Hello,

We sell verge and bank-care machines to road authorities, waterway boards and their contractors. Their steepest banks are still cut by men with brushcutters on ropes, and accidents have made that impossible to insure. We want a radio-controlled tracked slope mower with a 1,300 mm flail head, about 120 a year.

It has to mow up, down and across banks of up to 55 degrees, in grass and in tall bramble. The operator stands on safe ground up to 100 m away. He can't keep walking down to clean it, and chaff and summer heat are normal. Stones must not fly out at people. The crews carry diesel and nothing else.

Cutting height should adjust from 25 mm or less to 75 mm or more, and the cut must follow uneven ground. On the flat it should travel at 6 km/h or more between jobs. The raised head must clear the ground by 300 mm, for stumps and loading ramps. Some customers will hang other tools on the same front hitch, up to 550 kg, with their weight about as far out as the flail head's.

It travels on our customers' covered trailers. That limits it to 3.2 m long, 1.65 m wide and 1.35 m high with the head on, and to 1,550 kg ready to work.

No single fault may defeat the emergency stop, and losing the radio link must stop the machine and hold it where it stands, on any slope it can work on.

Wear parts must be changeable in a contractor's yard with ordinary tools. We need a works cost of no more than €32,000, at this volume and without a large outlay on tooling.

How you build it, and who supplies you, is up to you.

Regards,
Product manager, bank-care machines

**Design reasoning**

**What a 55-degree bank asks**

I plan on 1,365 kg: 1,150 for the carrier and 215 for the head. Straight up the bank, the tracks must push 1,365 × 9.81 × sin 55° = 11 kN. Across it, the machine tips about the lower track's outer edge, 655 mm from the middle, so its centre of gravity must lie below 655 / tan 55° = 459 mm. Grip is harder still. Standing there needs a friction value of tan 55° = 1.43, which only lugs that bite into soil can give.

**Tracks outside, everything heavy between them**

Four wheels would be cheaper, but they touch the ground in four short patches. Two 250 mm rubber tracks with 1,065 mm on the ground press with about 25 kPa and put many lugs to work.

Engine, pumps and fan form a train more than a metre long. Only 810 mm is free between the tracks, so the train lies lengthwise, with its sump down in a low tub and its crankshaft 450 mm up. The fuel tank stands on the tub's floor in front and the battery at the back. The air cleaner lies flat across the engine.

**Two track circuits that never let go**

Clutches and brakes would steer more cheaply, but a declutched track on a steep bank is a loose one. Each track therefore has its own closed hydraulic circuit: a 14 cm³ pump section and a 340 cm³ radial piston wheel motor with a spring-applied brake. The motor's own taper bearings carry the sprocket.

The track's cords run at a radius of 160 mm, so the climb takes 11 kN × 0.16 m / 2 = 0.88 kNm a side. The motors give 1.1 rated and 1.7 peak. One track alone would need 1.76 kNm, so on the steepest bank the machine must steer with both tracks pulling.

In reverse at peak torque, both runs of a track pull the idler with 2 × 10.6 = 21 kN. A plain spring that held this would load the track with it all day. A 40 mm ram instead tensions the track with 5 kN, and a check valve locks it. An accumulator charged to 180 bar gives way only above 22.6 kN, when a stone gets in.

**A frame of plate and tube**

The tub is folded from 8 mm S235. Four box-tube outriggers, 100 × 80 × 6, carry the track frames. With the whole machine on one track, 13.4 kN acts 290 mm outside the tub's wall. If one outrigger took it all, it would see 3.88 kNm / 46.3 cm³ = 84 MPa, with its rounded corners counted. Plates on the front outriggers hold the lift pivots, which keeps the head's load out of the thin panels.

**A head that follows the ground**

A parallel linkage would keep the head level, but it doubles the arms and pins. One pivot 1,090 mm behind the rotor tilts the head only 1 degree for each 19 mm of travel there, so I use two 15 mm plate arms on 30 mm pins.

The 550 kg tool sizes the rams. Two of 50 mm bore pull 45 kN at 180 bar. With the arms level their lever is 161 mm, which gives 7.3 kNm against the tool's 5.9. At the bottom it is 6.2 against 5.3. Tension springs beside the rams take part of the weight.

A 60 mm pin lets the head roll 14 degrees each way, or about 160 mm at its ends. The 550 kg tool bends it most in its front bush, with 1.95 kNm, or 92 MPa.

Nose up, a head that rests fully on the ground no longer holds the carrier down. The float valve therefore keeps up to 20 bar in the lift rams, which hangs 810 Nm of the head on the carrier. I estimate that this raises the tipping angle from 43 to 58 degrees.

**Hammers, belt and casing**

The rotor turns at 3,000 rpm with a 175 mm tip radius, or 55 m/s. Its 22 flails are 66 mm wide, or about 62 mm at their edges after draft, at 59 mm spacing, so their paths overlap. They stand in two spirals with neighbours opposite, for balance, and cut with either edge, as the rotor runs both ways.

A motor straight on the rotor's end would stand 132 mm outside the end plate, with its hoses beyond that. I put it inboard of the end plate, above and behind the rotor, and drive through a three-rib V-belt, which ends at 761 mm from the middle, cover and bolt included. Spherical roller bearings forgive the angle errors of welded end plates. The right one locates the rotor and the left one floats 3 mm each way.

The casing is 5 mm S355 between 8 mm end plates, with a second skin that closes its rear corner into a box. A hydraulic flap opens 100 degrees for bramble. Shut, it works with rubber curtains front and rear to hold stones in. The rear roller's brackets bolt in five positions, for cuts of 20, 36, 53, 69 and 85 mm with the head level.

**Power, air and oil**

The crews' fuel settles on a diesel, here 29 kW. The rotor's rated 70 Nm takes 22 kW, and climbing at 1.5 km/h another 4.6 kW, before hydraulic losses. The engine can't feed both, so travel must slow in heavy growth.

The cooler passes 0.9 m³/s, which 30 kW warms by about 29 K. The air comes in through 0.23 m² of fine slots, at 4 m/s. Oil pressure turns the fan's blades over, which blows the chaff off without anyone walking down.

The oil pick-up ends near the middle of its tank's floor. With the tank half full, the surface tilts about a point some 50 mm above it, so the pump doesn't draw air.

**Stopping it from 100 m away**

The stop button and the receiver each break two channels. These drop two force-guided relays in series, and either relay stops the engine, centres the pumps and closes the brakes. Check valves hold the rams. The controller refuses to restart unless both relays have dropped. The aerial stands on the lid, outside the steel box.

Travel hoses pass through grommets in the tub's walls. The head's hoses loop beside the hood to quick couplings on the lift arms. The head motor's case drain has a smaller size than its feed and return, so it can't be swapped with them.

**What 120 a year pays for**

The cost aim rules out castings and moulds of our own. Structure and panels are mostly laser-cut, folded and welded in jigs, so their corners have press-brake radii. Even the 14-tooth sprocket ring is cut from 25 mm wear plate. The tracks' rollers and axles and the rotor's stubs are turned from C45, and the meshes are punched. The roll pin's boss is bored after welding, because welding would pull the bushes' seat out of round.

Only the flails earn dies: 2,640 a year, plus spares. They are drop-forged in boron steel with 5 degrees of draft and hardened to 43 HRC. Engine, pumps, motors, rams, tracks and radio are bought.

**Building it and getting at it**

The lift frame goes on the welded chassis first, then the track frames, each hung on two dowels while its bolts go in. Valves, fuel tank, power pack, cooler, electrics and covers follow. The tracks are levered on with the idlers drawn back, and the head comes last.

In service the hood tips forward to uncover both filler caps, once the head is lowered. The radiator guard swings aside and the battery slides out on a drawer. Each flail hangs on one bolt, and a jack screw tightens the head's belt.

Only check valves hold the raised head over whoever changes flails, and a burst hose could drop it. Two 40 mm steel collars therefore ride on the right deck. With the lift at its top, each is bolted to a boss on the tub's wall, under a lift arm, which can then sink by little more than 2 degrees. In float, the arms are let down onto them before anyone reaches under the head, since a fall through that gap or the rams' own push would load them far more than the head at rest. The head's 215 × 9.81 × 1.09 = 2.3 kNm bear on them 227 mm from the pivot, with about 5 kN on each. A heavier tool must be set down instead.

**Against the brief**

The model that follows still lacks the ballast, pressure sensor, check valves on the rams, winch and chains asked for here; all five hold up its release.

- Slope of 55 degrees: missed so far. The 58 degrees nose up is an estimate with a thin margin, and the centre of gravity must be measured. Ballast low in the tub's nose must widen that margin, by an amount still to be worked out, as it depends on the winch's weight and place. Nose down, the same ballast counts against the machine, so its tipping over the idlers with the head raised must be worked out too. If the float pressure is lost, it tips at 43 degrees, so a pressure sensor must then lock the lift rams by check valves on the rams themselves, where a burst hose can't drain them. Plain ones are opened by pressure on the ram's other side, which has none in float, so what opens these is still to be worked out. On hard or wet ground it will slide before it tips. There it needs a winch, roped to an anchor above the bank, that holds 1,550 × 9.81 × sin 55° = 12.5 kN. Its place, its drive and the rope's way past the head are still to be worked out. The engine's supplier must confirm its lubrication at this angle.
- Cutting width: met, 1,300 mm across the flails' widest points. Cutting height: met, 20 to 85 mm with the head level, or about 18 to 94 mm on flat ground, where the arms tilt it a little.
- Following uneven ground: the float and the head's roll provide for it; to be tested.
- Travel speed: met by calculation, 115 rpm at 160 mm, or 6.9 km/h.
- Raised head: met, about 360 mm with the roller at its lowest and the head rolled onto its stop.
- Hitch load of 550 kg: the rams lift it over their whole stroke on level ground. With up to 185 kg of ballast and winch, the machine then weighs as much as 1,150 + 185 + 550 = 1,885 kg. On 55 degrees that pulls with 15.1 kN and asks 1.2 kNm a side, beyond the winch's 12.5 kN and the motors' rated 1.1. Winch, drive and stability must therefore be worked out for such a tool before release. The strength of arms and hitch, and stability with such a tool on a slope, are then to be tested.
- Size: open until winch and chains are worked out. Without them it is about 2.9 m long, 1.48 m wide and 1.19 m high over the beacon, so they may add 0.3 m in length, 0.17 m in width and 0.16 m in height at most.
- Mass: open until ballast, winch and chains are worked out. The estimate is 1,365 kg without these, which together may add 185 kg at most. The climb then takes 1.0 kNm a side before the tracks' own drag, for which the rated 1.1 leaves little; that drag is to be measured.
- Radio range, and cooling in summer chaff: to be tested.
- Thrown stones: missed so far. With the flap shut, they are to be tested. Opened for bramble, the flap leaves the front bare, so chains that stay down must hang ahead of it, too far out for the flails to catch. Their frame must clear the flap's swing and still let bramble in, which is to be worked out, and stones and bramble be tested that way too.
- Stop: the two electrical channels meet the single-fault rule by layout. A lost radio link must open the receiver's two relays as well, which its supplier must confirm. One valve releases both brakes, so if it sticks, they close only as the stopped engine's oil pressure falls. Either that fall must be shown to be quick enough, or a second valve added. Faults in the valves, and brake holding on the bank, are to be tested.
- Yard service: met for flails and skids, which are bolted, and for the belt, which its jack screw slackens. Changing tracks, sprockets and bearings is to be tested.
- Works cost of €32,000: not costed; suppliers' prices and shop hours must be added up before release. Plate work, bought hydraulics and a single set of forging dies serve it.

design.py (build123d, millimetres) builds the pieces and their assembly, and ends with product, the parts list, where each made piece names the folder of its shop programs. Its other words: bodies: what moves as one, the first standing still; joins: how the copies of a body hold; joints: a tree, each at 0 in the pose drawn; stops: copies that meet at the end of a range; loops: pins that close a linkage; couples: gears, screws, belts and cables; rolls: how it runs on the floor; springs: their two ends; cables: drawn only; order: each copy with the way it comes from, and how far; show: about six seconds of the product at work; along: threaded on before the wire is fixed; limbs: a latch, tab or flap that bends as part of its piece; yearly: how many are made in a year; spec: the ratings, loads, sizes and flows of such a product; drives: what moves each axis; tools: tool points with their payload. Part 1 of 6:

FILE: design.py
"""Radio-controlled tracked slope mower with a 1300 flail head.

x runs to the rear, y to the machine's right, z up. The lift frame and the head are drawn level, as they mow, and are placed lifted.
"""
import math

from build123d import *


# Materials and finishes
S235, S355, DC01 = "mild steel S235", "structural steel S355", "steel DC01"
C45, CRMO, WEAR, BORON = "steel C45", "alloy steel 42CrMo4", "wear steel 450 HB", "bolt steel 23MnB4"
BLACK, YELLOW, MESH, ZINC = "#33373d paint", "#f4ac08 paint", "#46464c paint", "zinc steel"
HEAT_PROOF = "#303338 heat-proof silicone paint"  # good for 600 C

# Shop standards. A hole at a thread's own diameter is tapped.
CLEAR = {3: 3.4, 6: 6.6, 8: 9, 10: 11, 12: 13.5, 16: 17.5}  # clearance holes
PITCH = {3: 0.5, 6: 1, 8: 1.25, 10: 1.5, 12: 1.75, 14: 1.5, 16: 2, 18: 1.5, 27: 2, 30: 2, 32: 1.5, 50: 3}  # M14 and those from M18 up are fine threads
BEND = {1: 1.5, 1.5: 2, 2: 2.5, 3: 4, 4: 5.5, 5: 6.5, 6: 10, 8: 10}  # inside radius for each thickness
FLANGE_HEAD = {6: (10, 6.6, 14.2), 8: (13, 8.1, 18), 10: (15, 9.2, 22.3), 12: (16, 11.5, 26.6), 16: (21, 14.4, 35)}  # DIN 6921: flats, height, flange
HEX_HEAD = {8: (13, 5.3), 10: (16, 6.4), 12: (18, 7.5), 16: (24, 10)}  # ISO 4017: flats, height
LOCK_NUT = {8: (13, 6.8, 9.2), 12: (18, 10.8, 14.4), 16: (24, 14.8, 19.6)}  # ISO 7040: flats, thread, height
BALL_6205, BALL_6308 = (25, 52, 15, 33.6), (40, 90, 23, 56)  # ball bearings: bore, outside, width, inner ring
BALL_BORE, BALL_OD, BALL_W, _ = BALL_6205
WELD_PLAY = 0.4  # between a cut hole or a tube's bore and what is welded into it
SEAT_GRIP = 0.015  # M7 seats, for outer rings under a turning load
SIDES = {"left": -1, "right": 1}
UP, DOWN, FRONT, REAR, LEFT, RIGHT = (0, 0, 1), (0, 0, -1), (-1, 0, 0), (1, 0, 0), (0, -1, 0), (0, 1, 0)

# Tracks. Their pieces lie about the track's middle plane.
WIDTH, WHEELBASE = 1310, 1192
TRACK_W, TRACK_PITCH, CARCASS, LUG_H, CORD = 250, 72, 22, 20, 10  # CORD: the steel cords lie so far inside the carcass
TRACK_Y, TRACK_T = (WIDTH - TRACK_W) / 2, CARCASS + LUG_H
HORN_GAP, HORN_W, HORN_H = 30, 22, 24
IDLER_R, ROLLER_R, SPROCKET_R, TEETH = 119, 55, 150, 14
IDLER = (-50, TRACK_T + IDLER_R)
SPROCKET = (IDLER[0] + WHEELBASE, 252)
ROLLERS = [(250 + k * 255, TRACK_T + ROLLER_R) for k in range(4)] + [(740, 340)]  # four below, one on top
TRACK_WHEELS = [(*SPROCKET, SPROCKET_R), (*ROLLERS[4], ROLLER_R), (*IDLER, IDLER_R), (*ROLLERS[3], ROLLER_R)]
FRAME_IN, OUTER_T, INNER_T = 96, 8, 12  # half the room between the side plates; their thicknesses
ROOF = [(-55, 242), (957, 278), (957, 170), (865, 170)]
NOSE_TIE, NOSE_TIE_Z, IDLER_WAY, IDLER_WAY_END = (-10, 188), 80, 45, 128  # roof and tie box the nose in, slotted for the idler and the track's horns
COLLAR_R, COLLAR_T, COLLAR_DEEP, COLLAR_FOOT = 122, 8, 52, (187, 261)  # the rib round the wheel motor
HATCH, HATCH_L, HATCH_H, LASHING_EYE, LASHING_TILT = (500, 190), 64, 76, (130, 160), 20
HATCH_BOLTS = [(HATCH[0] + s * 82, HATCH[1]) for s in (-1, 1)]
FORK_IN, FORK_T, FORK_H, FORK_BACK, FORK_BAR = 80, 15, 60, 140, 25
FORK_NOSE, FORK_BORE, SET_SCREW_L = 36, 40.2, 16  # the idler's axle lies in the bores of both arms
GUIDE_W, GUIDE_H, GUIDE_L, GUIDE_PLAY, TENSION_TRAVEL = 16, 20, 270, 0.5, 70
LUG_T, LUG_REACH, LUG_W, LUG_Y = 10, 35, 36, 15.5  # lugs for the 16 mm ram pins
TENSION_PIN = IDLER[0] + FORK_BACK + FORK_BAR + LUG_REACH
TENSION_L, ANCHOR_T = 330, 20  # pin to pin, and the bulkhead behind the ram
ACCUMULATOR, ACCUMULATOR_STEM = (42, 208), 44  # inboard of the ram, in the bulkhead
CAP_T, CAP_PLAY, ROLLER_L, IDLER_HUB_L, IDLER_HUB_D = 10.5, 0.2, 180, 148, 108
FITTING_PLAY, WASHER_T = 1, 3  # by so much a wheel is narrower than the welded gap that it goes into; the washers of the rollers' outer bolts
MOTOR_PILOT, MOTOR_PCD, MOTOR_FLANGE_T, MOTOR_END = 172, 210, 14, -235
TENSION_HOSE, HOSE_HOLE_D = (400, 225), 30  # its hole in the inner plate
HUB_FACE, HUB_PCD, HUB_PILOT, DISC_D, DISC_T, DRUM_D, RING_T = 98, 140, 92, 232, 12, 220, 25
STUB_X, STUB_Z, STUB_W, STUB_H, STUB_FLANGE_T = (520, 870), 225, 100, 80, 12  # outriggers
STUB_WALL, STUB_R, DOWEL_D, DOWEL_PLAY, DRIVER_HOLE = 6, 10, 20, 0.4, 20
STUB_BOLTS = [(u * 72, v * 20) for u in (-1, 1) for v in (-1, 1)]
# Rams: bore, rod, tube, pin, eye, eye width, neck, base, piston, gland
RAM_32 = (32, 20, 42, 16, 32, 20, 20, 14, 26, 53)
RAM_40 = (40, 22, 50, *RAM_32[3:])
RAM_50 = (50, 30, 60, 30, 54, 30, 29, 22, 40, 73)
RAM_32_STOPPED = (*RAM_32[:8], 66, RAM_32[9])  # a stop tube behind the piston shortens the stroke
TENSION_CLOSED = 245

# Chassis
TUB_HALF, TUB_T, TUB_LOW, TUB_TOP, TUB_FRONT, TUB_REAR = 240, 8, 167, 398, -185, 1350
FLOOR, TUB_IN = TUB_LOW + TUB_T, TUB_HALF - TUB_T
DECK_T, DECK_FRONT, DECK_IN, DECK_OUT = 12, 365, 222, 398
DECK = TUB_TOP + DECK_T
TRACK_SEAT = TRACK_Y - FRAME_IN - INNER_T
MOUNT_X, MOUNT_Y, SHELF_TOP, MOUNT_H, MOUNT_STUD = (700, 1040), 195, 310, 50, 28  # engine mounts
MOUNT_BOLTS, MOUNT_FLANGE_T = [(-42, 0), (42, 0)], 4
TRAVEL_HOLE, TRAVEL_HOLE_D, TENSION_HOLE = (1142, 275), 90, (620, 330)  # hose ways in the tub's walls
HOOP_X, HOOP_Y, HOOP_TOP, HOOP_R, HOOP_DEEP, HOOP_W, HOOP_LOW = 444, 345, 1170, 250, 80, 40, 440
HOOP_WALL, HOOP_BOLTS, HOOP_FEET, SOLE_T = 4, (540, 760), (384, 527), 12
SLEEVE_D, SLEEVE_L, HOOP_CHEEK_T, STAY_FOOT, STAY_TOP, RING_Z = 24.8, HOOP_W + 1, 8, 640, 640, 700
SLEEVE_HOLE = SLEEVE_D + 0.2
BULKHEAD_X, BULKHEAD_T, BULKHEAD_FOOT = 432, 6, (468, 250)
GUARD_FEET, COOLER_FEET = [(700, 335), (900, 335)], [(1215, 316), (1320, 316)]
FUEL_FEET, VALVE_FEET, BATTERY_FEET = [(-75, 183), (5, 183)], [(85, 150)], [(1223, 112)]  # on both sides
TAIL_FACE, DRAWER_HALF, DRAWER_TOP, TRAY_T = TUB_REAR - 6, 140, 380, 10  # the battery slides out through the tail
TRAY_FRONT, DRAWER_TRAVEL, DRAWER_STOP, RAIL_W, RAIL_H, RAIL_T = 975, 250, (1320, 0), 20, 15, 4
DRAWER_BOLTS, RIB_HOLE, RIB_HOLE_D = [(s * 160, z) for s in (-1, 1) for z in (215, 355)], (130, 215), 40

# Lift
PIVOT, RAM_BASE, RAM_TIP = (330, 230), (335, 395), (-116, 310)
LIFT_POSE, LIFT_DOWN, LIFT_UP = 12, 25, 33  # the rams' stroke ends: the hitch sinks 325 and rises 420
CHEEK_T, CHEEK_Y, ARM_T, ARM_IN, RAM_Y, SPRING_Y = 12, (246, 343), 15, 257, 305, 376
PIVOT_D, LIFT_CLOSED, SPOOL_END = 30, 365, SPRING_Y + 9
PROP, PROP_D, PROP_L, PROP_BOSS_D, PROP_REST = (100, 288), 40, 25, 36, [(576, 300), (622, 300)]  # the props hold the arms 31 degrees up; between jobs they rest on the right deck
RAM_PIN_D = RAM_50[3] - 0.1
BEAM_FRONT, BEAM_DEEP, BEAM_H, ROLL_Z, ROLL_RANGE = -422, 90, 110, 235, 14
HITCH_T, ROLL_D, ROLL_COLLAR_D, ROLL_FILLET, HITCH_PILOT = 15, 60, 88, 3, 60
HITCH_FACE = BEAM_FRONT - 1 - HITCH_T
ROLL_BOSS_D, ROLL_BOSS_L, ROLL_BUSH_D, ROLL_BUSH_L, ROLL_WASHER_T = 76, BEAM_DEEP + 4, 65, 40, 8
HITCH_BOLTS = [(y, ROLL_Z + v) for y in (-85, 0, 85) for v in (-97, 105)]
PEG_D, PEG_Y = 30, 205
PEG_Z = ROLL_Z + (BEAM_H / 2 + PEG_D / 2 + PEG_Y * math.sin(math.radians(ROLL_RANGE))) / math.cos(math.radians(ROLL_RANGE))
COUPLER_SEAT, COUPLER_TILT, COUPLER_T = (-220, 362), 20, 10
COUPLERS = {-1: [(2, 36), (2, 76), (38, 56)], 1: [(-66, 84), (-10, 84), (-4, 36)]}  # left: flap and a spare; right: feed, return and case drain. All pass outboard of the tub's walls
SMALL_COUPLING, LARGE_COUPLING = (9, 16, 1.5, 34, 24, 8), (16, 30, 2, 42, 41, 9)  # bore; the stud's thread, pitch and length; the nut's flats and height
COUPLING_L = 104
HOSE_ENDS = {SMALL_COUPLING: (19, 10, 20, 36), LARGE_COUPLING: (36, 13, 34, 52)}  # the swivel nut's flats and thread; the ferrule; the length beyond the stud
SPRING_OD, SPRING_WIRE, SPRING_COILS, SPRING_GROOVE_D, LINK_L, LINK_WIRE, LINK_IN = 46, 6.5, 34.25, 18, 85.5, 10, 20.5  # the quarter coil sets the hooks crosswise
LIFT_SPRING_FREE, ROLL_SPRING_COILS, ROLL_SPRING_FREE = 302, 27.25, 260  # the roll spring balances the 160 Nm of motor and belt case
ROLL_SPRING_POST, ROLL_SPRING_EYE = (-345, 228, 410), (-520, 500, 322)
POST_HOOK, EYE_HOOK = (7, 8, -2), (-2, 8, 13)  # from the middle of each hole to the tip of the hook that hangs in it

# Flail head, drawn level
HEAD_IN, END_T, SHELL_T, FLAP_T, SKID_T = 672, 8, 5, 4, 8  # HEAD_IN: half the room between the end plates
HEAD_OUT = HEAD_IN + END_T
ROTOR, CUT_WIDTH, FLAIL_R, FLAIL_PIVOT, STATIONS, FLAIL_W = (-760, 205), 1300, 175, 86, 22, 66
ROTOR_D, ROTOR_WALL, ROTOR_HALF, FLAIL_EYE, FLAIL_LUG_T, FLAIL_DRAFT = 114.3, 6, 650, 25, 8, 5
CUP_FLOOR, CUP_WEB, CUP_BORE, CUP_LIP, REGISTER_D, STUB_FLANGE, STUB_PCD = 586, 20, 92, 6, 50, 14, 70  # the rotor's hubs and bolted stubs
PAIR_TURN = 720 / STATIONS  # neighbours stand opposite, in two spirals of one turn, which leaves neither force nor couple
SHELL = [(-900, 362), (-770, 402), (-690, 385), (-500, 268), (-500, 200)]
INNER_SHELL_T, INNER_SHELL_REACH, INNER_SHELL_KNEE, INNER_SHELL_VENT = 4, 128, (-570, 256), 6  # it meets the shell so far up the rear slope
FLAP = [(-1160, 247), (-1184, 291), (-1128, 338), (-1053, 358), (-912, 358)]
FLAP_HALF, FLAP_HINGE, HINGE_Y, FLAP_RANGE = 668, (-924, 387), (215, 630), 100
FLAP_RAM_TIP, FLAP_RAM_BASE, FLAP_CLOSED = (-1030, 435), (-505, 435), 355  # the ram's stroke ends stop the flap both ways
FLAP_RIB_T, FLAP_TUBE_X, FLAP_TUBE = 6, -1011, (80, 40, 4)
RUNNER, RUNNER_W, RUNNER_R = [(-490, 42), (-545, 20), (-740, 20), (-1025, 92), (-1116, 190), (-1116, 280)], 30, 100
SKID_BOLTS, SKID_HOLES = [(-1036, 168), (-880, 100), (-600, 50)], [(-1044, 194), (-1050, 220), (-1056, 246)]
END_RIB = [(-990, 285), (-856, 366), (-668, 346), (-565, 185)]
HOUSING_PCD, HOUSING_L, HOUSING_FLANGE_T, HOUSING_SEAT, ROTOR_BEARING, ROTOR_FLOAT = 124, 54, 12, 14, (35, 72, 23), 3
SHAFT_WAY = 38  # the slot by which the rotor goes into the right end plate
FLAIL_BUSH_D, FLAIL_BUSH_L, FLAIL_PLAY = 18, FLAIL_EYE + 1, 0.5  # the lugs are welded on a setting bush that is longer by this play
FLAIL_GRIP = FLAIL_BUSH_L + FLAIL_PLAY + 2 * FLAIL_LUG_T
BELT_CENTRES, BELT_ANGLE, ROTOR_PULLEY, MOTOR_PULLEY, PULLEY_IN, PULLEY_W, PULLEY_HUB = 305, 53, 160, 140, 694, 50, 32  # SPA grooves
BELT_SLACK_OFF, BELT_TAKE_UP, SLIDE_T, JACK_LUG, JACK_Z = 32, 20, 10, 82, 20  # the motor's travel each way, and its jack screw
COVER_R, COVER_DEEP, POST_T, POST_W, COVER_STOP_T = 102, 69, 20, 30, 8
COVER_T, LOUVRE, LOUVRE_TURN, LOUVRE_X = 3, (100, 14, 7), -102, [s * x for x in (45, 70, 95, 120) for s in (-1, 1)]  # a louvre's length, width and height
COVER_HOLES = [(0, 0, CLEAR[10]), (-BELT_CENTRES / 2, 0, 16)]  # for its bolt and for the grease gun
REAR_ROLLER, BRACKET_PIVOT, BRACKET_T = (-560, 67), (-699, 102), 10
HEIGHT_HOLES = [(78, 30), (78, 16), (78, 0), (104, 23.5), (104, 8.5)]  # radius and angle about the bracket's pivot: cuts of 20 to 85
MOUNT_T, MOUNT_RIB_Y, MOUNT_RIB_HEEL, BRIDGE_TOP = 12, 200, 248, 400
CURTAIN_T, CURTAIN_H, CURTAIN_BOLTS = 6, 165, [-625, -375, -125, 125, 375, 625]
ROTOR_SHAFT, MOTOR_SHAFT, STUB_END_D = 28, 25, 34.9
KEY_W, KEY_H, KEY_L, KEY_SUNK, KEY_HUB = 8, 7, 25, 4, 3.3  # DIN 6885

# Engine
CRANK_Z, FAN_Z, BELL_FACE, FLYWHEEL_FACE, ENGINE_TOP = 450, 655, 640, 672, 850
BELL_D, BELL_PCD, BELL_BORE, SPIGOT_L = 356, 333.4, 314.3, 5  # SAE 5 flywheel housing
FLYWHEEL_RECESS, RECESS_DEEP, COUPLING_PCD = 215.9, 7, 200  # SAE 6 1/2 flywheel
FAN_BELT_X, CRANK_PULLEY, FAN_PULLEY, ALTERNATOR, ALTERNATOR_PULLEY = 1102, 120, 110, (160, 575), 70
CORE_X, RADIATOR_CAP, TOP_HOSE, FAN_UNION_X, SHROUD_D = (1210, 1285), (1240, 190), (225, 886), 1197, 392
PUMP_PLATE_T, PUMP_PILOT, PILOT_PLAY, PUMP_BOLTS = 15, 101.6, 0.04, [(-73, CRANK_Z), (73, CRANK_Z)]  # SAE B flange
PUMP_LENGTHS = (240, 150, 100)  # travel, head and service pump
COOLER_X, COOLER_HALF, COOLER_TOP, COOLER_T, COOLER_BOLTS = (1185, 1350), 284, 912, 6, [(1238, 480), (1238, 840)]
AIR_CLEANER, AIR_FEET = (1020, 948), [(922, -35), (922, 35)]
INTAKE_Y, INTAKE_D, INTAKE_WALL, INTAKE_BEND, INTAKE_LOW, INTAKE_LAP = -135, 62, 5, 40, 794, 28
SILENCER_REAR, SILENCER_TILT, SILENCER_L, SILENCER_D, SHIELD_R, SILENCER_INLET = (1035, 365, 650), 11, 380, 124, 75, 190
FUEL_FILTER, THERMOSTAT, MANIFOLD_Z = (800, -215), (1058, 840), (700, 760)
SHIELD_SHELF, SHELF_FALL, SHIELD_SKIRT, SHIELD_GAP = (124, 805), 15, 275, 20  # the manifold guard's inner corner, its fall outward, and the air between it and the engine
SHELF_BOLTS, UPSTAND_BOLT = [(955, 25), (955, 55)], (748, 870)
TANK_HALF, TANK_T, FUEL_TANK, OIL_TANK = 160, 3, (200, 380), (150, 275)  # depth and length: 22 and 12 litres
FUEL_FRONT, OIL_LOW, EAR_T, OIL_BOLTS = -175, 585, 8, [(s * 183, z) for s in (-1, 1) for z in (602, 682)]

# Hood and guards
NOSE_X, HOOD_REAR, HOOD_LOW, HOOD_T = -185, 430, 562, 2
NOSE_HALF, NOSE_SHOULDER, NOSE_BEVEL = 165, 700, 35
TAIL_HALF, TAIL_SHOULDER, TAIL_BEVEL = 275, 814, 90
SIDE_WINDOW = [(24, 592, 28), (592, 592, 25), (592, 786, 25), (24, 660, 30)]
TOP_WINDOW = [(40, -98, 35), (560, -142, 50), (560, 142, 50), (40, 98, 35)]
NOSE_WINDOW = [(-146, 593, 8), (146, 593, 8), (146, 696, 10), (121, 721, 10), (-121, 721, 10), (-146, 696, 10)]
HOOD_SLOT, GUARD_SLOT, CHAFF_SLOT, MESH_T = (24, 2, 28, 6), (24, 3, 27, 4.5), (50, 3, 54, 4.5), 1  # punched slots: length, width, and their pitch along and across
HOOD_PIVOT, HOOD_LUG_T, HOOD_OPEN = (-199, 543), 5, 80  # it tips forward, and uncovers both filler caps
WALL_HALF, WALL_T, HINGE_NOTCH = 169, 5, 582  # the front wall that carries the hood, and the top of the hinges' way through the nose
STAY_L, STAY_STROKE, STAY_EYE_T, STAY_PIN_D, STAY_CRANK, STAY_ANGLES = 365, 150, 6, 6, 100, (21, 42)  # the gas stays, and where their pins lie about the pivot
HOOD_PAD, HOOD_PAD_T, HOOD_KEEPER = (586, 614), 6, (570, 574)  # along the top; along a side and up
GUARD_HALF, GUARD_FRAME_X, GUARD_FRONT, GUARD_FOOT, GUARD_TIP = 287, (1275, 1362), 1366, (1412, 392), (1670, 1058)
GUARD_WINDOW = [(1406, 820, 10), (1556, 824, 10), (1634, 1026, 10), (1424, 994, 15)]
BUFFER_Z, BUFFER_L, SEAL_L, BUFFER_SQUEEZE = (475, 665, 855), 90, 230, 0.6  # the edge strip is broken where the latches cross it
GUARD_OPEN = 114
LATCH_Z, LATCH_KEEPER, LATCH_ROOT, LATCH_STRETCH, FRAME_BOLTS = (535, 795), 1335, 1440, 5, [(1305, z) for z in (450, 600, 725, 875)]
FAN_GUARD_BOLTS, FAN_SCREEN_X, FAN_SCREEN_HALF, BELT_GUARD_L = [(1202, z) for z in (520, 660, 800)], 1128, 204, 37
PERFORATION, PERFORATION_PITCH, FINGER_GAP = 10, 15, 6  # the guards' square holes; the fan screen's slots, which ISO 13857 allows at 10 mm from the blades
BELT_GUARD_HALF, BELT_GUARD_Z = 80, (382, 729)  # it reaches below the crank's pulley
AIR_GUARD, AIR_GUARD_HALF = [(640, 790), (640, 848), (1030, 1135), (1165, 1135), (1245, 1062), (1245, COOLER_TOP), (1188, COOLER_TOP)], 130

# Electrics
BOX_X, BOX_Z, BOX_HALF, BOX_END_T = (BULKHEAD_X + BULKHEAD_T, 640), (700, 864), 239, 4
LID_Z, GASKET_T, BEACON_Z, AERIAL = 868, 6, 854, (540, 170)  # the lid bears on its tabs, and squeezes the foam from 6 to 4
BOX_BOLTS = [(s * 150, z) for s in (-1, 1) for z in (765, 825)]
LID_BOLTS, STOP_BUTTON, BEACON = [(x, s * 224) for x in (470, 610) for s in (-1, 1)], (540, 0), (700, -160)
DISPLAY, KEY_SWITCH, SERVICE_SOCKET, PANEL_HOLE = (512, 790), (606, 750), (606, 805), 22.3
BOX_VENT = (505, 810)
RECEIVER_Y, CONTROLLER_Y, UNIT_BOLTS = 128, -28, [(462, -45), (615, 45)]
BOARD, BOARD_L, BOARD_W, BOARD_HOLES, STANDOFF_L = (560, -142), 120, 100, [(u * 55, v * 45) for u in (-1, 1) for v in (-1, 1)], 12
RECEIVER_H, CONTROLLER_H, PLUG_Y, PLUG_H = 75, 42, -32, 15
BOARD_PLUGS = {"supply": (-40, -40), "engine": (38, -39), "control": (34, 38), "stop": (-8, 38), "panel": (-38, 38)}
LOOM_FLOOR, LOOM_REAR, LOOM_HOLE_D = (472, -140), (-190, 775), 32.4  # cable ways of the box


# ---------------------------------------------------------------- Sketches and features

AXES = {"x": (1, 0, 0), "y": (0, 1, 0), "z": (0, 0, 1)}
CUT = Mode.SUBTRACT
pieces = {}


def point(axis, level, u, v):
    """A sketch point in space. Sketches across x are (y, z), across y (x, z), across z (x, y)."""
    return Vector({"x": (level, u, v), "y": (u, level, v), "z": (u, v, level)}[axis])


def polar(centre, radius, angle):
    return (centre[0] + radius * math.cos(math.radians(angle)), centre[1] + radius * math.sin(math.radians(angle)))


def ring_of(centre, pitch_circle, count, start=0):
    return [polar(centre, pitch_circle / 2, start + k * 360 / count) for k in range(count)]


def sized(spots, d):
    return [(u, v, d) for u, v in spots]


def rect(u0, u1, v0, v1, r=0):
    return [(u0, v0, r), (u1, v0, r), (u1, v1, r), (u0, v1, r)]


def slot(a, b, width):
    """The corners of a slot with round ends about a and b."""
    way, r = math.degrees(math.atan2(b[1] - a[1], b[0] - a[0])), width / 2
    return [(*polar(end, r * math.sqrt(2), way + turn), r) for end, turn in ((a, 135), (a, 225), (b, -45), (b, 45))]


def squares(u0, v0, columns, rows, keep=lambda u, v: True):
    """A field of square perforations."""
    spots, h = [(u0 + i * PERFORATION_PITCH, v0 + k * PERFORATION_PITCH) for i in range(columns) for k in range(rows)], PERFORATION / 2
    return [rect(u - h, u + h, v - h, v + h) for u, v in spots if keep(u, v)]


def rounded(corners):
    """A closed wire through corners (point, radius)."""
    turns = []
    for (a, _), (p, r), (b, _) in zip(corners[-1:] + corners, corners, corners[1:] + corners[:1]):
        back, on = (a - p).normalized(), (b - p).normalized()
        half = math.radians(back.get_angle(on)) / 2
        reach = r / math.tan(half)
        turns.append((p + back * reach, p + (back + on).normalized() * (r / math.sin(half) - r), p + on * reach) if r else (p, None, p))
    edges = []
    for (start, middle, end), (following, _, _) in zip(turns, turns[1:] + turns[:1]):
        if middle is not None:
            edges.append(Edge.make_three_point_arc(start, middle, end))
        if (following - end).length > 1e-5:
            edges.append(Edge.make_line(end, following))
    return Wire(edges)


def outline(axis, level, shape):
    """A wire from a circle (u, v, diameter) or from a list of corners (u, v) or (u, v, radius)."""
    if isinstance(shape, tuple):
        return Wire.make_circle(shape[2] / 2, Plane(point(axis, level, *shape[:2]), z_dir=AXES[axis]))
    return rounded([(point(axis, level, c[0], c[1]), c[2] if len(c) > 2 else 0) for c in shape])


def prism(axis, start, end, shape, holes=(), mode=Mode.ADD):
    """Extrudes a sketch with its holes along an axis."""
    extrude(Face(outline(axis, start, shape), [outline(axis, start, h) for h in holes]), end - start, dir=AXES[axis], mode=mode)


def plate(axis, thick, shape, holes=()):
    """A flat piece about its middle plane, so that it serves on either side of the machine."""
    prism(axis, -thick / 2, thick / 2, shape, holes)


def prisms(axis, start, end, shapes, mode=Mode.ADD):
    extrude([Face(outline(axis, start, s)) for s in shapes], end - start, dir=AXES[axis], mode=mode)


def pierce(axis, start, end, shapes):
    prisms(axis, start, end, shapes, CUT)


def window(at, axis, shapes, reach=8):
    """Cuts through a slanted facet."""
    add([at * Solid.extrude(Face(outline(axis, -reach, s)), Vector(AXES[axis]) * 2 * reach) for s in shapes], mode=CUT)


def turned(profile, axis="z", centre=(0, 0), mode=Mode.ADD):
    """Revolves a profile of corners (diameter, position) or (diameter, position, chamfer)."""
    corners = [Vector(c[0] / 2, c[1]) for c in profile]
    spots = []
    for a, p, b, c in zip(corners[-1:] + corners, corners, corners[1:] + corners[:1], profile):
        spots += [p + (q - p).normalized() * c[2] for q in (a, b)] if len(c) > 2 else [p]
    section = Face(Wire.make_polygon([point(axis, p.Y, centre[0] + p.X, centre[1]) for p in spots]))
    revolve(section, Axis(point(axis, 0, *centre), AXES[axis]), mode=mode)


def tapped_end(d, face, way, floor=0):
    """Profile corners of a blind tapped hole, from the drill's point out to its mouth in the face."""
    core, thread = d - PITCH[d], 2 * d
    floor = floor or thread + 4 * PITCH[d]
    return [(0, face + way * (floor + 0.3 * core)), (core, face + way * floor), (core, face + way * thread), (d, face + way * thread), (d, face)]


def beside(path, gap):
    """The path that runs a gap to the right of another."""
    spots = [Vector(*p[:2]) for p in path]
    sides = [(b - a).normalized().cross(Vector(UP)) for a, b in zip(spots, spots[1:])]
    moved = [p + (m + n) * (gap / (1 + m.dot(n))) for p, m, n in zip(spots, sides[:1] + sides, sides + sides[-1:])]
    return [(p.X, p.Y) for p in moved]


def bent_faces(path, thick, radius=None):
    """Both faces of a folded sheet whose metal lies to the right of the path, with their bend radii."""
    radius = radius or BEND[thick]
    right = [(b[0] - a[0]) * (c[1] - b[1]) < (b[1] - a[1]) * (c[0] - b[0]) for a, b, c in zip(path, path[1:], path[2:])]
    radii = [[0, *(radius + thick * (r == outer) for r in right), 0] for outer in (True, False)]
    return [[(*p, r) for p, r in zip(line, rs)] for line, rs in zip((path, beside(path, thick)), radii)]


def bent(path, thick, radius=None):
    """The section of a folded sheet."""
    outer, inner = bent_faces(path, thick, radius)
    return outer + inner[::-1]


def fold(facets, thick):
    """A sheet folded along the edges that its facets share. Corners (x, y, z) or (x, y, z, radius) run anticlockwise seen from outside."""
    spots = [[Vector(*c[:3]) for c in f] for f in facets]
    normals = [sum((a.cross(b) for a, b in zip(f, f[1:] + f[:1])), Vector()).normalized() for f in spots]
    flats, bends = [list(f) for f in spots], []
    edges = [(i, k, f[k], f[(k + 1) % len(f)]) for i, f in enumerate(spots) for k in range(len(f))]
    for i, k, a, b in edges:
        for j, m, c, d in edges:
            if i < j and (a - d).length + (b - c).length < 1e-6:
                angle = normals[i].get_angle(normals[j])
                convex = normals[i].cross(normals[j]).dot(b - a) > 0
                radius = BEND[thick] + thick * convex
                back = radius * math.tan(math.radians(angle / 2))
                for f, e in ((i, k), (j, m)):
                    n = len(spots[f])
                    inward = normals[f].cross(spots[f][(e + 1) % n] - spots[f][e]).normalized()
                    for corner, neighbour in ((e, e - 1), ((e + 1) % n, (e + 2) % n)):
                        way = spots[f][neighbour] - spots[f][corner]
                        flats[f][corner] += way * (back / way.dot(inward))
                bends.append((i, k, j, m, angle, radius if convex else -radius))
    solids = [Solid.extrude(Face(rounded([(p, c[3] if len(c) > 3 else 0) for p, c in zip(flat, f)])), n * -thick) for flat, f, n in zip(flats, facets, normals)]
    for i, k, j, m, angle, radius in bends:
        a, b, c, d = flats[i][k], flats[i][(k + 1) % len(flats[i])], flats[j][m], flats[j][(m + 1) % len(flats[j])]
        way = (b - a).normalized()
        p, q = a + way * max(0, (d - a).dot(way)), a + way * min((b - a).length, (c - a).dot(way))
        section = Face(Wire.make_polygon([p, q, q - normals[i] * thick, p - normals[i] * thick]))
        solids.append(Solid.revolve(section, angle, Axis(p - normals[i] * radius, way * math.copysign(1, radius))))
    add(solids[0].fuse(*solids[1:], tol=1e-4))


def across(facet):
    """The same facet on the other side of the machine."""
    return [(c[0], -c[1], *c[2:]) for c in facet[::-1]]


def wrap(wheels, grow=0):
    """The arcs (centre, radius, from, to) of a band that runs anticlockwise round wheels (u, v, radius)."""
    leave = []
    for a, b in zip(wheels, wheels[1:] + wheels[:1]):
        leave.append(math.degrees(math.atan2(b[1] - a[1], b[0] - a[0]) - math.acos((a[2] - b[2]) / math.dist(a[:2], b[:2]))))
    return [(w[:2], w[2] + grow, start, start + (end - start) % 360) for w, start, end in zip(wheels, leave[-1:] + leave, leave)]


def band(axis, level, wheels, grow=0):
    """The closed wire of that band."""
    arcs = [[point(axis, level, *polar(c, r, t)) for t in (a, (a + b) / 2, b)] for c, r, a, b in wrap(wheels, grow)]
    return Wire([e for arc, on in zip(arcs, arcs[1:] + arcs[:1]) for e in (Edge.make_three_point_arc(*arc), Edge.make_line(arc[2], on[0]))])


def hexagon(flats):
    return ring_of((0, 0), flats / math.cos(math.pi / 6), 6)


def thread(d, start, end, male=False):
    return {"male": male, "d": d, "pitch": PITCH[d], "from": list(start), "to": list(end)}


def threads(d, axis, start, end, spots):
    return [thread(d, point(axis, start, *s), point(axis, end, *s)) for s in spots]


def made(name, material, finish, **more):
    """Enters a piece that the shop makes in the parts list."""
    pieces[name] = {"folder": name.lower().replace(" ", "_"), "material": material, "finish": finish, **more}
    return lambda function: function


def bought(name, sold_as, finish=None, grams=None, material="steel", **more):
    """Enters a standard part or a unit in the parts list."""
    pieces[name] = {"bought": sold_as, **({"material": material, "finish": finish, "grams": grams} if finish else {}), **more}
    return lambda function: function


# ---------------------------------------------------------------- Fasteners and bearings


def shank(d, length):
    turned([(0, -length), (d, -length, 0.6), (d, 0), (0, 0)])


def flanged_hexagon(d, height):
    flats, _, flange = FLANGE_HEAD[d]
    prism("z", 0, height, hexagon(flats))
    turned([(0, 0), (flange, 0), (flange, 0.15 * d), (flats - 1, 0.35 * d), (0, 0.35 * d)])


def make_bolt(d, length):
    with BuildPart() as bolt:
        flanged_hexagon(d, FLANGE_HEAD[d][1])
        shank(d, length)
    return bolt.part


def make_flange_nut(d):
    with BuildPart() as nut:
        flanged_hexagon(d, d)
        pierce("z", 0, d, [(0, 0, d)])
    return nut.part


def make_hex_bolt(d, length):
    with BuildPart() as bolt:
        prism("z", 0, HEX_HEAD[d][1], hexagon(HEX_HEAD[d][0]))
        shank(d, length)
    return bolt.part


def make_lock_nut(d):
    flats, threaded, height = LOCK_NUT[d]
    with BuildPart() as nut:
        prism("z", 0, threaded, hexagon(flats), [(0, 0, d)])
        prism("z", threaded, height, (0, 0, 0.9 * flats), [(0, 0, d)])
    return nut.part


PLAIN_NUT_H = 8.4


@bought("Nut M10", "ISO4032 M10")
def make_plain_nut():
    with BuildPart() as nut:
        prism("z", 0, PLAIN_NUT_H, hexagon(HEX_HEAD[10][0]), [(0, 0, 10)])
    return nut.part


def make_cap_screw(d, length):
    with BuildPart() as screw:
        prism("z", 0, d, (0, 0, {6: 10, 8: 13, 10: 16, 12: 18}[d]))
        pierce("z", 0.45 * d, d, [hexagon({6: 5, 8: 6, 10: 8, 12: 10}[d])])
        shank(d, length)
    return screw.part


@bought("Set screw", f"ISO4026 M8x{SET_SCREW_L}")
def make_set_screw():
    """It is set with thread locker."""
    with BuildPart() as screw:
        shank(8, SET_SCREW_L)
        pierce("z", -6, 0, [hexagon(4)])
    return screw.part


@bought("Large washer", "large washer ISO7093 M12, 37 x 3, zinc steel", ZINC, 22)
def make_large_washer():
    with BuildPart() as washer:
        prism("z", 0, WASHER_T, (0, 0, 37), [(0, 0, 13)])
    return washer.part


def make_grommet(hole, panel):
    """The panel lies between z = 0 and its thickness; the bead snaps through it."""
    bore, bead, lip = hole - 8, hole + 3, hole + 7
    with BuildPart() as grommet:
        turned([(bore, -2), (hole - 1, -2), (bead, 0), (hole, 0), (hole, panel), (lip, panel), (lip, panel + 3, 1), (bore, panel + 3)])
    return grommet.part


BALL_BEARING = "deep groove ball bearing 6205 2RS, 25 x 52 x 15, sealed"
IDLER_BEARING = "deep groove ball bearing 6308 2RS, 40 x 90 x 23, sealed, static rating 24 kN"


def raceway(size, play):
    """Balls or rollers, cage and seals are drawn as part of the outer ring, and run in the inner ring's groove."""
    _, _, wide, ring = size
    return [(ring + play - depth, z) for depth, z in ((0, 0), (0, 4.5), (3, 6), (3, wide - 6), (0, wide - 4.5), (0, wide))]


def inner_ring(size):
    bore, _, wide, _ = size
    with BuildPart() as ring:
        turned([(bore, 0), *raceway(size, 0), (bore, wide)])
    return ring.part


def outer_ring(size):
    _, outside, wide, _ = size
    with BuildPart() as ring:
        turned([(outside, 0, 0.3), *raceway(size, 0.2), (outside, wide, 0.3)])
    return ring.part


@bought("Bearing inner ring", BALL_BEARING, "steel", 42)
def make_bearing_inner_ring():
    return inner_ring(BALL_6205)


@bought("Bearing outer ring", BALL_BEARING, "steel", 86)
def make_bearing_outer_ring():
    return outer_ring(BALL_6205)


@bought("Idler bearing inner ring", IDLER_BEARING, "steel", 210)
def make_idler_bearing_inner_ring():
    return inner_ring(BALL_6308)


@bought("Idler bearing outer ring", IDLER_BEARING, "steel", 430)
def make_idler_bearing_outer_ring():
    return outer_ring(BALL_6308)


# ---------------------------------------------------------------- Rams and their pins


def ram_eye(size, x, way):
    _, _, _, pin, eye, wide, neck, *_ = size
    plate("y", wide, (x, 0, eye))
    plate("y", wide, rect(x, x + way * neck, -0.4 * eye, 0.4 * eye))
    pierce("y", -wide, wide, [(x, 0, pin + 0.2)])


def ram_ports(size, closed):
    """Where the two oil ports open, in the barrel's coordinates."""
    _, _, tube, _, _, _, neck, base, _, gland = size
    return [(x, 0, tube / 2 + 10) for x in (neck + base + 4, closed - neck - 12 - gland)]


def ram_barrel(size, closed):
    """The rear pin is the origin, the rod points to +x and the ports to +z."""
    bore, rod, tube, _, _, _, neck, base, _, gland = size
    front = closed - neck - 12
    with BuildPart() as barrel:
        turned([(0, neck), (tube, neck, 2), (tube, front, 2), (0, front)], "x")
        for x, _, top in ram_ports(size, closed):
            prism("z", 0, top, (x, 0, 0.45 * tube))
            pierce("z", top - 8, top, [(x, 0, 0.28 * tube)])
        turned([(0, neck + base), (bore, neck + base), (bore, front - gland), (rod + 0.1, front - gland), (rod + 0.1, front), (0, front)], "x", mode=CUT)
        ram_eye(size, 0, 1)
    return barrel.part


def ram_rod(size, closed):
    bore, d, _, _, _, _, neck, base, piston, _ = size
    tail, end = neck + base, closed - neck + 2
    with BuildPart() as rod:
        turned([(0, tail), (bore - 0.1, tail), (bore - 0.1, tail + piston), (d, tail + piston), (d, end), (0, end)], "x")
        ram_eye(size, closed, -1)
    return rod.part


TENSION_RAM = "hydraulic cylinder 40/22 x 100, eye ends for 16 mm pins, 250 bar"


@bought("Tension ram barrel", TENSION_RAM, BLACK, 1850)
def make_tension_ram_barrel():
    return ram_barrel(RAM_40, TENSION_CLOSED)


@bought("Tension ram rod", TENSION_RAM, "chrome", 920)
def make_tension_ram_rod():
    return ram_rod(RAM_40, TENSION_CLOSED)


@bought("Accumulator", "diaphragm accumulator 0.32 l, 250 bar, charged to 180 bar, bulkhead stem M18 x 1.5", BLACK, 1700, threads=[thread(18, (0, 0, 0), (0, 0, -ACCUMULATOR_STEM), male=True)])
def make_accumulator():
    """The idler's recoil. It stays shut under the 21 kN (169 bar) of full drive in reverse."""
    with BuildPart() as vessel:
        turned([(10, -ACCUMULATOR_STEM), (18, -ACCUMULATOR_STEM, 1), (18, 0), (28, 0), (28, 14), (93, 14, 22), (93, 112, 22), (30, 112), (30, 122, 2), (0, 122), (0, 0), (10, 0)])
        prism("z", 0, 14, hexagon(30))
    return vessel.part


@made("Ram lug", S355, BLACK)
def make_ram_lug():
    """It stands on z = 0."""
    r = LUG_W / 2
    with BuildPart() as lug:
        plate("y", LUG_T, [(-r, 0), (r, 0), (r, LUG_REACH + r, r), (-r, LUG_REACH + r, r)], [(0, LUG_REACH, 16.3)])
    return lug.part


@made("Ram pin", CRMO, ZINC)
def make_ram_pin():
    """Head on z = 0; the groove takes a circlip DIN 471 16 x 1."""
    groove = -2 * LUG_Y - LUG_T - 0.5
    with BuildPart() as pin:
        turned([(0, groove - 4.5), (15.9, groove - 4.5, 1), (15.9, groove - 1.1), (15.2, groove - 1.1), (15.2, groove), (15.9, groove), (15.9, 0), (22, 0), (22, 4, 0.5), (0, 4)])
    return pin.part


def circlip(groove, outside, thick):
    with BuildPart() as clip:
        prism("z", 0, thick, (0, 0, outside), [(0, 0, groove)])
        pierce("z", 0, thick, [rect(-1.5, 1.5, -outside, 0)])
    return clip.part


@bought("Circlip", "shaft circlip DIN 471 16 x 1, groove 15.2 x 1.1", "blackened spring steel", 0.7, "spring steel", flexible=True)
def make_circlip():
    return circlip(15.2, 20.4, 1)


# ---------------------------------------------------------------- Track frames


def frame_nose():
    """The side plates' outline from the top roller forward round the idler and back to the third roller."""
    top = ROLLERS[4]
    lobes = [c for x, z in ROLLERS[:3] for c in ((x - 42, 72), (x - 20, z - 36, 20), (x + 20, z - 36, 20), (x + 42, 72))]
    return [(top[0] + 70, 325, 30), (top[0] + 25, top[1] + 32, 28), (top[0] - 28, top[1] + 32, 28), (620, 272, 60), (-60, 248, 20), (-105, 212, 10), (-105, 112, 10), (-10, 72), (0, 56, 4), (128, 56, 4), (135, 72), *lobes]


@made("Track outer plate", S355, BLACK)
def make_track_outer_plate():
    x, z = ROLLERS[3]
    tail = [(x - 45, 72), (x - 20, z - 38, 20), (x + 45, z - 38, 38), (x + 45, z + 20, 30), (x + 5, 160, 30), (958, 168, 10), (958, 335, 10)]
    hatch = slot((HATCH[0] - HATCH_L / 2, HATCH[1]), (HATCH[0] + HATCH_L / 2, HATCH[1]), HATCH_H)
    with BuildPart() as side:
        plate("y", OUTER_T, frame_nose() + tail, [*sized(ROLLERS, CLEAR[12]), hatch, *sized(HATCH_BOLTS, 6)])
    return side.part


@made("Track inner plate", S355, BLACK)
def make_track_inner_plate():
    (x, z), (sx, sz), r = ROLLERS[3], SPROCKET, 128
    tail = [(x - 45, 72), (x - 20, z - 38, 20), (x + 20, z - 38, 30), (sx + r, sz - 98, r - 2), (sx + r, sz + r, r - 2), (960, sz + r - 14, 60), (900, 325, 30)]
    stubs = [(x + u, STUB_Z + v) for x in STUB_X for u, v in STUB_BOLTS]
    dowels = [(STUB_X[0], STUB_Z, DOWEL_D + DOWEL_PLAY), slot((STUB_X[1] - 1, STUB_Z), (STUB_X[1] + 1, STUB_Z), DOWEL_D + DOWEL_PLAY)]
    with BuildPart() as side:
        plate("y", INNER_T, frame_nose() + tail, [*sized(ROLLERS, CLEAR[12]), (*SPROCKET, MOTOR_PILOT + 0.5), *sized(ring_of(SPROCKET, MOTOR_PCD, 8, 22.5) + stubs, 12), (*TENSION_HOSE, HOSE_HOLE_D), *dowels])
    return side.part


IDLER_SLOT = rect(IDLER[0] - IDLER_R, IDLER_WAY_END, -IDLER_WAY, IDLER_WAY, IDLER_WAY - 5)


@made("Track roof", S235, BLACK)
def make_track_roof():
    """Its prongs run on beside the idler, as flanges of the side plates."""
    (x0, z0), (x1, z1) = ROOF[:2]
    slope = Location((x0, 0, z0), (0, -math.degrees(math.atan2(z1 - z0, x1 - x0)), 0))
    with BuildPart() as roof:
        plate("y", 2 * FRAME_IN, bent(ROOF, 6))
        window(slope * Pos(-x0, 0, 0), "z", [IDLER_SLOT])
    return roof.part


@made("Nose tie", S355, BLACK)
def make_nose_tie():
    """It joins the side plates under the fork, and shares the idler's side load with the roof: 4 kN bend the nose 0.3 mm, at 90 MPa."""
    with BuildPart() as tie:
        plate("z", OUTER_T, rect(*NOSE_TIE, -FRAME_IN, FRAME_IN))
        pierce("z", -OUTER_T, OUTER_T, [IDLER_SLOT])
    return tie.part


@made("Motor collar", S235, BLACK)
def make_motor_collar():
    """A rib on the inner plate, from the roof's end round the wheel motor and back, against the track's pull."""
    def leg(z, side):
        foot = (ROOF[1][0], z)
        reach = math.dist(foot, SPROCKET)
        angle = math.degrees(math.atan2(SPROCKET[1] - z, SPROCKET[0] - foot[0]) + side * math.asin(COLLAR_R / reach))
        heel = polar(foot, COLLAR_T, angle - side * 90)
        shift = (foot[0] - min(foot[0], heel[0])) / math.cos(math.radians(angle))
        return [polar(p, shift, angle) for p in (foot, heel)], angle + side * 90
    (low, start), (high, end) = leg(COLLAR_FOOT[0], -1), leg(COLLAR_FOOT[1], 1)
    level = -COLLAR_DEEP / 2
    arcs = [[point("y", level, *polar(SPROCKET, r, t)) for t in (start, 0, end)] for r in (COLLAR_R, COLLAR_R - COLLAR_T)]
    ends = [[arcs[0][k], *(point("y", level, *p) for p in feet), arcs[1][k]] for k, feet in ((0, low), (2, high))]
    edges = [Edge.make_three_point_arc(*arc) for arc in arcs] + [Edge.make_line(a, b) for e in ends for a, b in zip(e, e[1:])]
    with BuildPart() as collar:
        extrude(Face(Wire(edges)), COLLAR_DEEP, dir=RIGHT)
    return collar.part


@made("Track bulkhead", S355, BLACK)
def make_track_bulkhead():
    """It takes the tension ram's thrust, carries the accumulator, and bridges the rollers' treads."""
    with BuildPart() as wall:
        plate("x", ANCHOR_T, [(-FRAME_IN, 158), (-36, 158), (-30, 142), (30, 142), (36, 158), (FRAME_IN, 158), (FRAME_IN, 255), (-FRAME_IN, 255)], [(*ACCUMULATOR, 18)])
    return wall.part


@made("Fork guide", S235, BLACK)
def make_fork_guide():
    with BuildPart() as bar:
        prism("x", 0, GUIDE_L, rect(-GUIDE_W / 2, GUIDE_W / 2, -GUIDE_H / 2, GUIDE_H / 2))
    return bar.part


@made("Track hatch", S235, BLACK)
def make_track_hatch():
    with BuildPart() as cover:
        plate("y", 3, slot((-52, 0), (52, 0), HATCH_H + 12), [(x - HATCH[0], 0, CLEAR[6]) for x, _ in HATCH_BOLTS])
    return cover.part


@made("Lashing eye", S355, BLACK)
def make_lashing_eye():
    """It stands on z = 0."""
    with BuildPart() as eye:
        plate("y", 10, [(-34, 0), (34, 0), (20, 36, 20), (-20, 36, 20)], [slot((-5, 17), (5, 17), 18)])
    return eye.part


@made("Fork arm", S355, BLACK)
def make_fork_arm(drilled=True):
    """The axle bears in its bore, with 24 MPa when the tension ram's relief opens; the set screw in its nose only keeps the axle from turning.
    Both arms are welded to the bar on a mandrel through their bores."""
    end, h = FORK_BACK + FORK_BAR, FORK_H / 2
    with BuildPart() as arm:
        prism("z", 0, FORK_T, [(-FORK_NOSE, -h, 10), (end, -h), (end, h), (-FORK_NOSE, h, 10)], [(0, 0, FORK_BORE)])
        if drilled:
            pierce("x", -FORK_NOSE, 0, [(0, FORK_T / 2, 8)])
    return arm.part


@made("Fork bar", S355, BLACK)
def make_fork_bar():
    with BuildPart() as bar:
        prism("x", 0, FORK_BAR, rect(-FORK_IN, FORK_IN, -25, 25))
    return bar.part


# ---------------------------------------------------------------- Wheels


def bearing_bore(half, size, shoulder, through):
    """The bore of a shell with a bearing sunk 5 deep in each end, from +half to -half."""
    _, outside, wide, _ = size
    seat = half - 5 - wide
    end = [(outside - SEAT_GRIP, half, 1), (outside - SEAT_GRIP, seat), (shoulder, seat)] + [(shoulder, seat - 3), (through, seat - 3)] * (through < shoulder)
    return end + [(d, -z, *c) for d, z, *c in end[::-1]]


@made("Roller", C45, BLACK)
def make_roller():
    """Two treads, with a waist that clears the track's horns."""
    half, waist = ROLLER_L / 2, HORN_GAP / 2 + HORN_W + 3
    end = [(2 * ROLLER_R, -half, 2), (2 * ROLLER_R, -waist, 2), (2 * (ROLLER_R - HORN_H - 2), -waist)]
    with BuildPart() as shell:
        turned(end + [(d, -z, *c) for d, z, *c in end[::-1]] + bearing_bore(half, BALL_6205, 44, 44))
    return shell.part


def axle(half, size):
    d = size[0] - 0.02
    with BuildPart() as shaft:
        turned([*tapped_end(12, -half, 1), (d, -half, 1), (d, half, 1), *tapped_end(12, half, -1)[::-1]])
    return shaft.part


@made("Roller axle", C45, "blackened steel")
def make_roller_axle():
    return axle(FRAME_IN - FITTING_PLAY / 2, BALL_6205)


@made("Axle shim", DC01, ZINC)
def make_axle_shim():
    """It is slid in beside a roller's axle once that is between the side plates. Where a frame has welded narrower or wider, none or two go in."""
    with BuildPart() as shim:
        prism("z", 0, FITTING_PLAY, (0, 0, 40), [(0, 0, CLEAR[12])])
    return shim.part


@made("Idler axle", C45, "blackened steel")
def make_idler_axle():
    """It reaches through both fork arms, and the side plates shut it in. Its ends are tapped for a puller."""
    return axle(FORK_IN + FORK_T, BALL_6308)


def dust_cap(size):
    """Its boss bears on a bearing's inner ring, and its rim runs in the shell's mouth."""
    bore, outside, _, ring = size
    boss = math.floor(ring - 1)
    with BuildPart() as cap:
        turned([(bore + 0.2, 0, 0.5), (boss, 0), (boss, 2), (outside - 2, 2), (outside - 2, CAP_T - CAP_PLAY, 1), (bore + 0.2, CAP_T - CAP_PLAY, 0.5)])
    return cap.part


@made("Dust cap", S235, ZINC)
def make_dust_cap():
    return dust_cap(BALL_6205)


@made("Idler cap", S235, ZINC)
def make_idler_cap():
    return dust_cap(BALL_6308)


@made("Idler hub", S355, BLACK)
def make_idler_hub():
    half = IDLER_HUB_L / 2
    with BuildPart() as hub:
        turned([(IDLER_HUB_D + 10, -half, 1), (IDLER_HUB_D + 10, -RING_T / 2), (IDLER_HUB_D, -RING_T / 2), (IDLER_HUB_D, half, 1), *bearing_bore(half, BALL_6308, 80, 50)])
    return hub.part


@made("Idler disc", S355, BLACK)
def make_idler_disc():
    with BuildPart() as disc:
        plate("z", RING_T, (0, 0, 2 * IDLER_R), [(0, 0, IDLER_HUB_D + WELD_PLAY), *sized(ring_of((0, 0), 176, 6), 26)])
    return disc.part

@made("Sprocket ring", WEAR, BLACK)
def make_sprocket_ring():
    """Its teeth reach through the holes between the track's steel links."""
    root, tip, step = SPROCKET_R, SPROCKET_R + 18, 360 / TEETH
    corners = [(*polar((0, 0), r, k * step + a), radius) for k in range(TEETH) for r, a, radius in ((root, -6.4, 6), (tip, -2.8, 5), (tip, 2.8, 5), (root, 6.4, 6))]
    with BuildPart() as ring:
        plate("z", RING_T, corners, [(0, 0, DRUM_D + WELD_PLAY)])
    return ring.part


@made("Sprocket drum", S235, BLACK)
def make_sprocket_drum():
    with BuildPart() as drum:
        prism("z", -22, HUB_FACE, (0, 0, DRUM_D), [(0, 0, DRUM_D - 16)])
    return drum.part


@made("Sprocket disc", S355, BLACK)
def make_sprocket_disc():
    with BuildPart() as disc:
        prism("z", HUB_FACE, HUB_FACE + DISC_T, (0, 0, DISC_D), [(0, 0, HUB_PILOT + 0.4), *sized(ring_of((0, 0), HUB_PCD, 5, 18), CLEAR[16])])
    return disc.part


WHEEL_MOTOR = "radial piston wheel motor 340 cm3, 350 bar, with spring-applied brake, taper roller bearings and face seal"


@bought("Wheel motor", WHEEL_MOTOR, BLACK, 33000, "ductile iron")
def make_wheel_motor():
    """z points outboard from the track's middle plane."""
    seat = -FRAME_IN - INNER_T
    back = seat - MOTOR_FLANGE_T
    with BuildPart() as motor:
        turned([(0, MOTOR_END), (130, MOTOR_END, 6), (130, back - 70), (176, back - 70, 6), (176, back), (240, back, 1), (240, seat), (MOTOR_PILOT, seat), (MOTOR_PILOT, -30, 3),
                (135, -10), (135, HUB_FACE - 22, 3), (60.1, HUB_FACE - 22), (60.1, -60), (0, -60)])
        pierce("z", back, seat, sized(ring_of((0, 0), MOTOR_PCD, 8, 22.5), CLEAR[12]))
    return motor.part


@bought("Wheel motor hub", WHEEL_MOTOR, BLACK, 7000, threads=threads(16, "z", HUB_FACE, HUB_FACE - 21.5, ring_of((0, 0), HUB_PCD, 5, 18)))
def make_wheel_motor_hub():
    with BuildPart() as hub:
        turned([(0, -59.5), (60, -59.5), (60, HUB_FACE - 21.5), (170, HUB_FACE - 21.5, 1), (170, HUB_FACE, 1), (HUB_PILOT, HUB_FACE), (HUB_PILOT, HUB_FACE + 10, 1), (22, HUB_FACE + 10), (22, HUB_FACE + 14, 1), (0, HUB_FACE + 14)])
        pierce("z", HUB_FACE + 8, HUB_FACE + 14, [hexagon(8)])  # the oil plug
        pierce("z", HUB_FACE - 22, HUB_FACE, sized(ring_of((0, 0), HUB_PCD, 5, 18), 16))
    return hub.part


def track_runs():
    """Arcs and straights of the track's cord line, as (length, start, turn) with start = (centre, radius, angle)."""
    arcs, runs = wrap(TRACK_WHEELS, CORD), []
    for (c, r, a, b), (c2, r2, a2, _) in zip(arcs, arcs[1:] + arcs[:1]):
        runs += [(r * math.radians(b - a), (c, r, a), True), (math.dist(polar(c, r, b), polar(c2, r2, a2)), (c, r, b), False)]
    return runs


TRACK_L = sum(run[0] for run in track_runs())
LINKS = round(TRACK_L / TRACK_PITCH)


def on_track(link):
    """The place on the track's inner face, so many links on from the sprocket's rearmost tooth; its z points outward."""
    runs = track_runs()
    s = (link * TRACK_L / LINKS + runs[0][1][1] * math.radians(-runs[0][1][2] % 360)) % TRACK_L
    for length, (c, r, a), curved in runs:
        if s <= length:
            a += math.degrees(s / r) * curved
            x, z = polar(polar(c, r - CORD, a), s * (not curved), a + 90)
            return Location((x, 0, z), (0, 90 - a, 0))
        s -= length


@bought("Rubber track", f"rubber track {TRACK_W} x {TRACK_PITCH} x {LINKS}, steel cords and links", "#2c2c2f rubber", 62000, "rubber")
def make_rubber_track():
    half = TRACK_W / 2
    lug = Solid.extrude(Face(outline("y", 0, [(-20, CARCASS - 7), (20, CARCASS - 7), (11, TRACK_T), (-11, TRACK_T)])), (12, half - 15, 0))
    lugs = [Pos(-6, 14, 0) * lug, Pos(-6, -14, 0) * lug.mirror(Plane.XZ)]
    horn = Solid.extrude(Face(outline("y", 0, [(-14, 4), (14, 4), (7, -HORN_H), (-7, -HORN_H)])), (0, HORN_W, 0))
    hole = Solid.extrude(Face(outline("z", -6, rect(-21, 21, -13.5, 13.5))), (0, 0, CARCASS + 8))
    with BuildPart() as track:
        extrude(Face(band("y", -half, TRACK_WHEELS, CARCASS), [band("y", -half, TRACK_WHEELS)]), TRACK_W, dir=RIGHT)
        add([on_track(k + 0.25 + row / 2) * lugs[row] for k in range(LINKS) for row in (0, 1)])
        add([on_track(k + 0.5) * Pos(0, y, 0) * horn for k in range(LINKS) for y in (HORN_GAP / 2, -HORN_GAP / 2 - HORN_W)])
        add([on_track(k) * hole for k in range(LINKS)], mode=CUT)
        prism("z", -10, 0, rect(-400, 1500, -TRACK_W, TRACK_W), mode=CUT)  # the lugs flatten on the ground
    return track.part


# ---------------------------------------------------------------- Chassis


def both_sides(spots):
    return [(x, s * y) for x, y in spots for s in (-1, 1)]


@made("Tub", S235, BLACK)
def make_tub():
    """Its tail is square, to house the battery."""
    side = [(TUB_FRONT, 100), (TUB_REAR, 100), (TUB_REAR, TUB_TOP), (DECK_FRONT, TUB_TOP), (DECK_FRONT, 425, 10), (295, 425, 15), (235, 350, 40), (TUB_FRONT, 262, 20)]
    with BuildPart() as tub:
        prism("x", TUB_FRONT, TUB_REAR, bent([(TUB_HALF, 425), (TUB_HALF, TUB_LOW), (-TUB_HALF, TUB_LOW), (-TUB_HALF, 425)], TUB_T))
        prism("y", -TUB_HALF - 1, TUB_HALF + 1, side, mode=Mode.INTERSECT)
        pierce("y", -TUB_HALF, TUB_HALF, [*sized((PIVOT, RAM_BASE), CLEAR[12]), (*TRAVEL_HOLE, TRAVEL_HOLE_D), (*TENSION_HOLE, HOSE_HOLE_D), (*PROP, PROP_BOSS_D + WELD_PLAY)])
        pierce("y", -TUB_HALF, TUB_HALF, [(x + u, STUB_Z + v, DRIVER_HOLE) for x in STUB_X for u, v in STUB_BOLTS])  # a straight driver's way to the track frames' bolts
        pierce("z", TUB_LOW, FLOOR, sized(both_sides(FUEL_FEET + VALVE_FEET) + [DRAWER_STOP], 8) + [(925, 0, 80)])  # the large hole is for draining the sump
    return tub.part


def tub_wall(top):
    return [(-TUB_IN, FLOOR, BEND[TUB_T]), (TUB_IN, FLOOR, BEND[TUB_T]), (TUB_IN, top), (-TUB_IN, top)]


@made("Tub rib", S355, BLACK)
def make_tub_rib():
    """It carries the outriggers' load across the tub."""
    with BuildPart() as rib:
        plate("x", 10, tub_wall(STUB_Z + STUB_H / 2), [(s * RIB_HOLE[0], RIB_HOLE[1], RIB_HOLE_D) for s in (-1, 1)])
    return rib.part


@made("Tub tail", S355, BLACK)
def make_tub_tail():
    """An arch for the battery's drawer, between two towing eyes."""
    left, *others = tub_wall(TUB_TOP)
    h = DRAWER_HALF + 3
    with BuildPart() as wall:
        plate("x", 10, [left, (-h, FLOOR), (-h, DRAWER_TOP, 10), (h, DRAWER_TOP, 10), (h, FLOOR), *others], sized(DRAWER_BOLTS, 8) + [(s * 200, 285, 30) for s in (-1, 1)])
    return wall.part
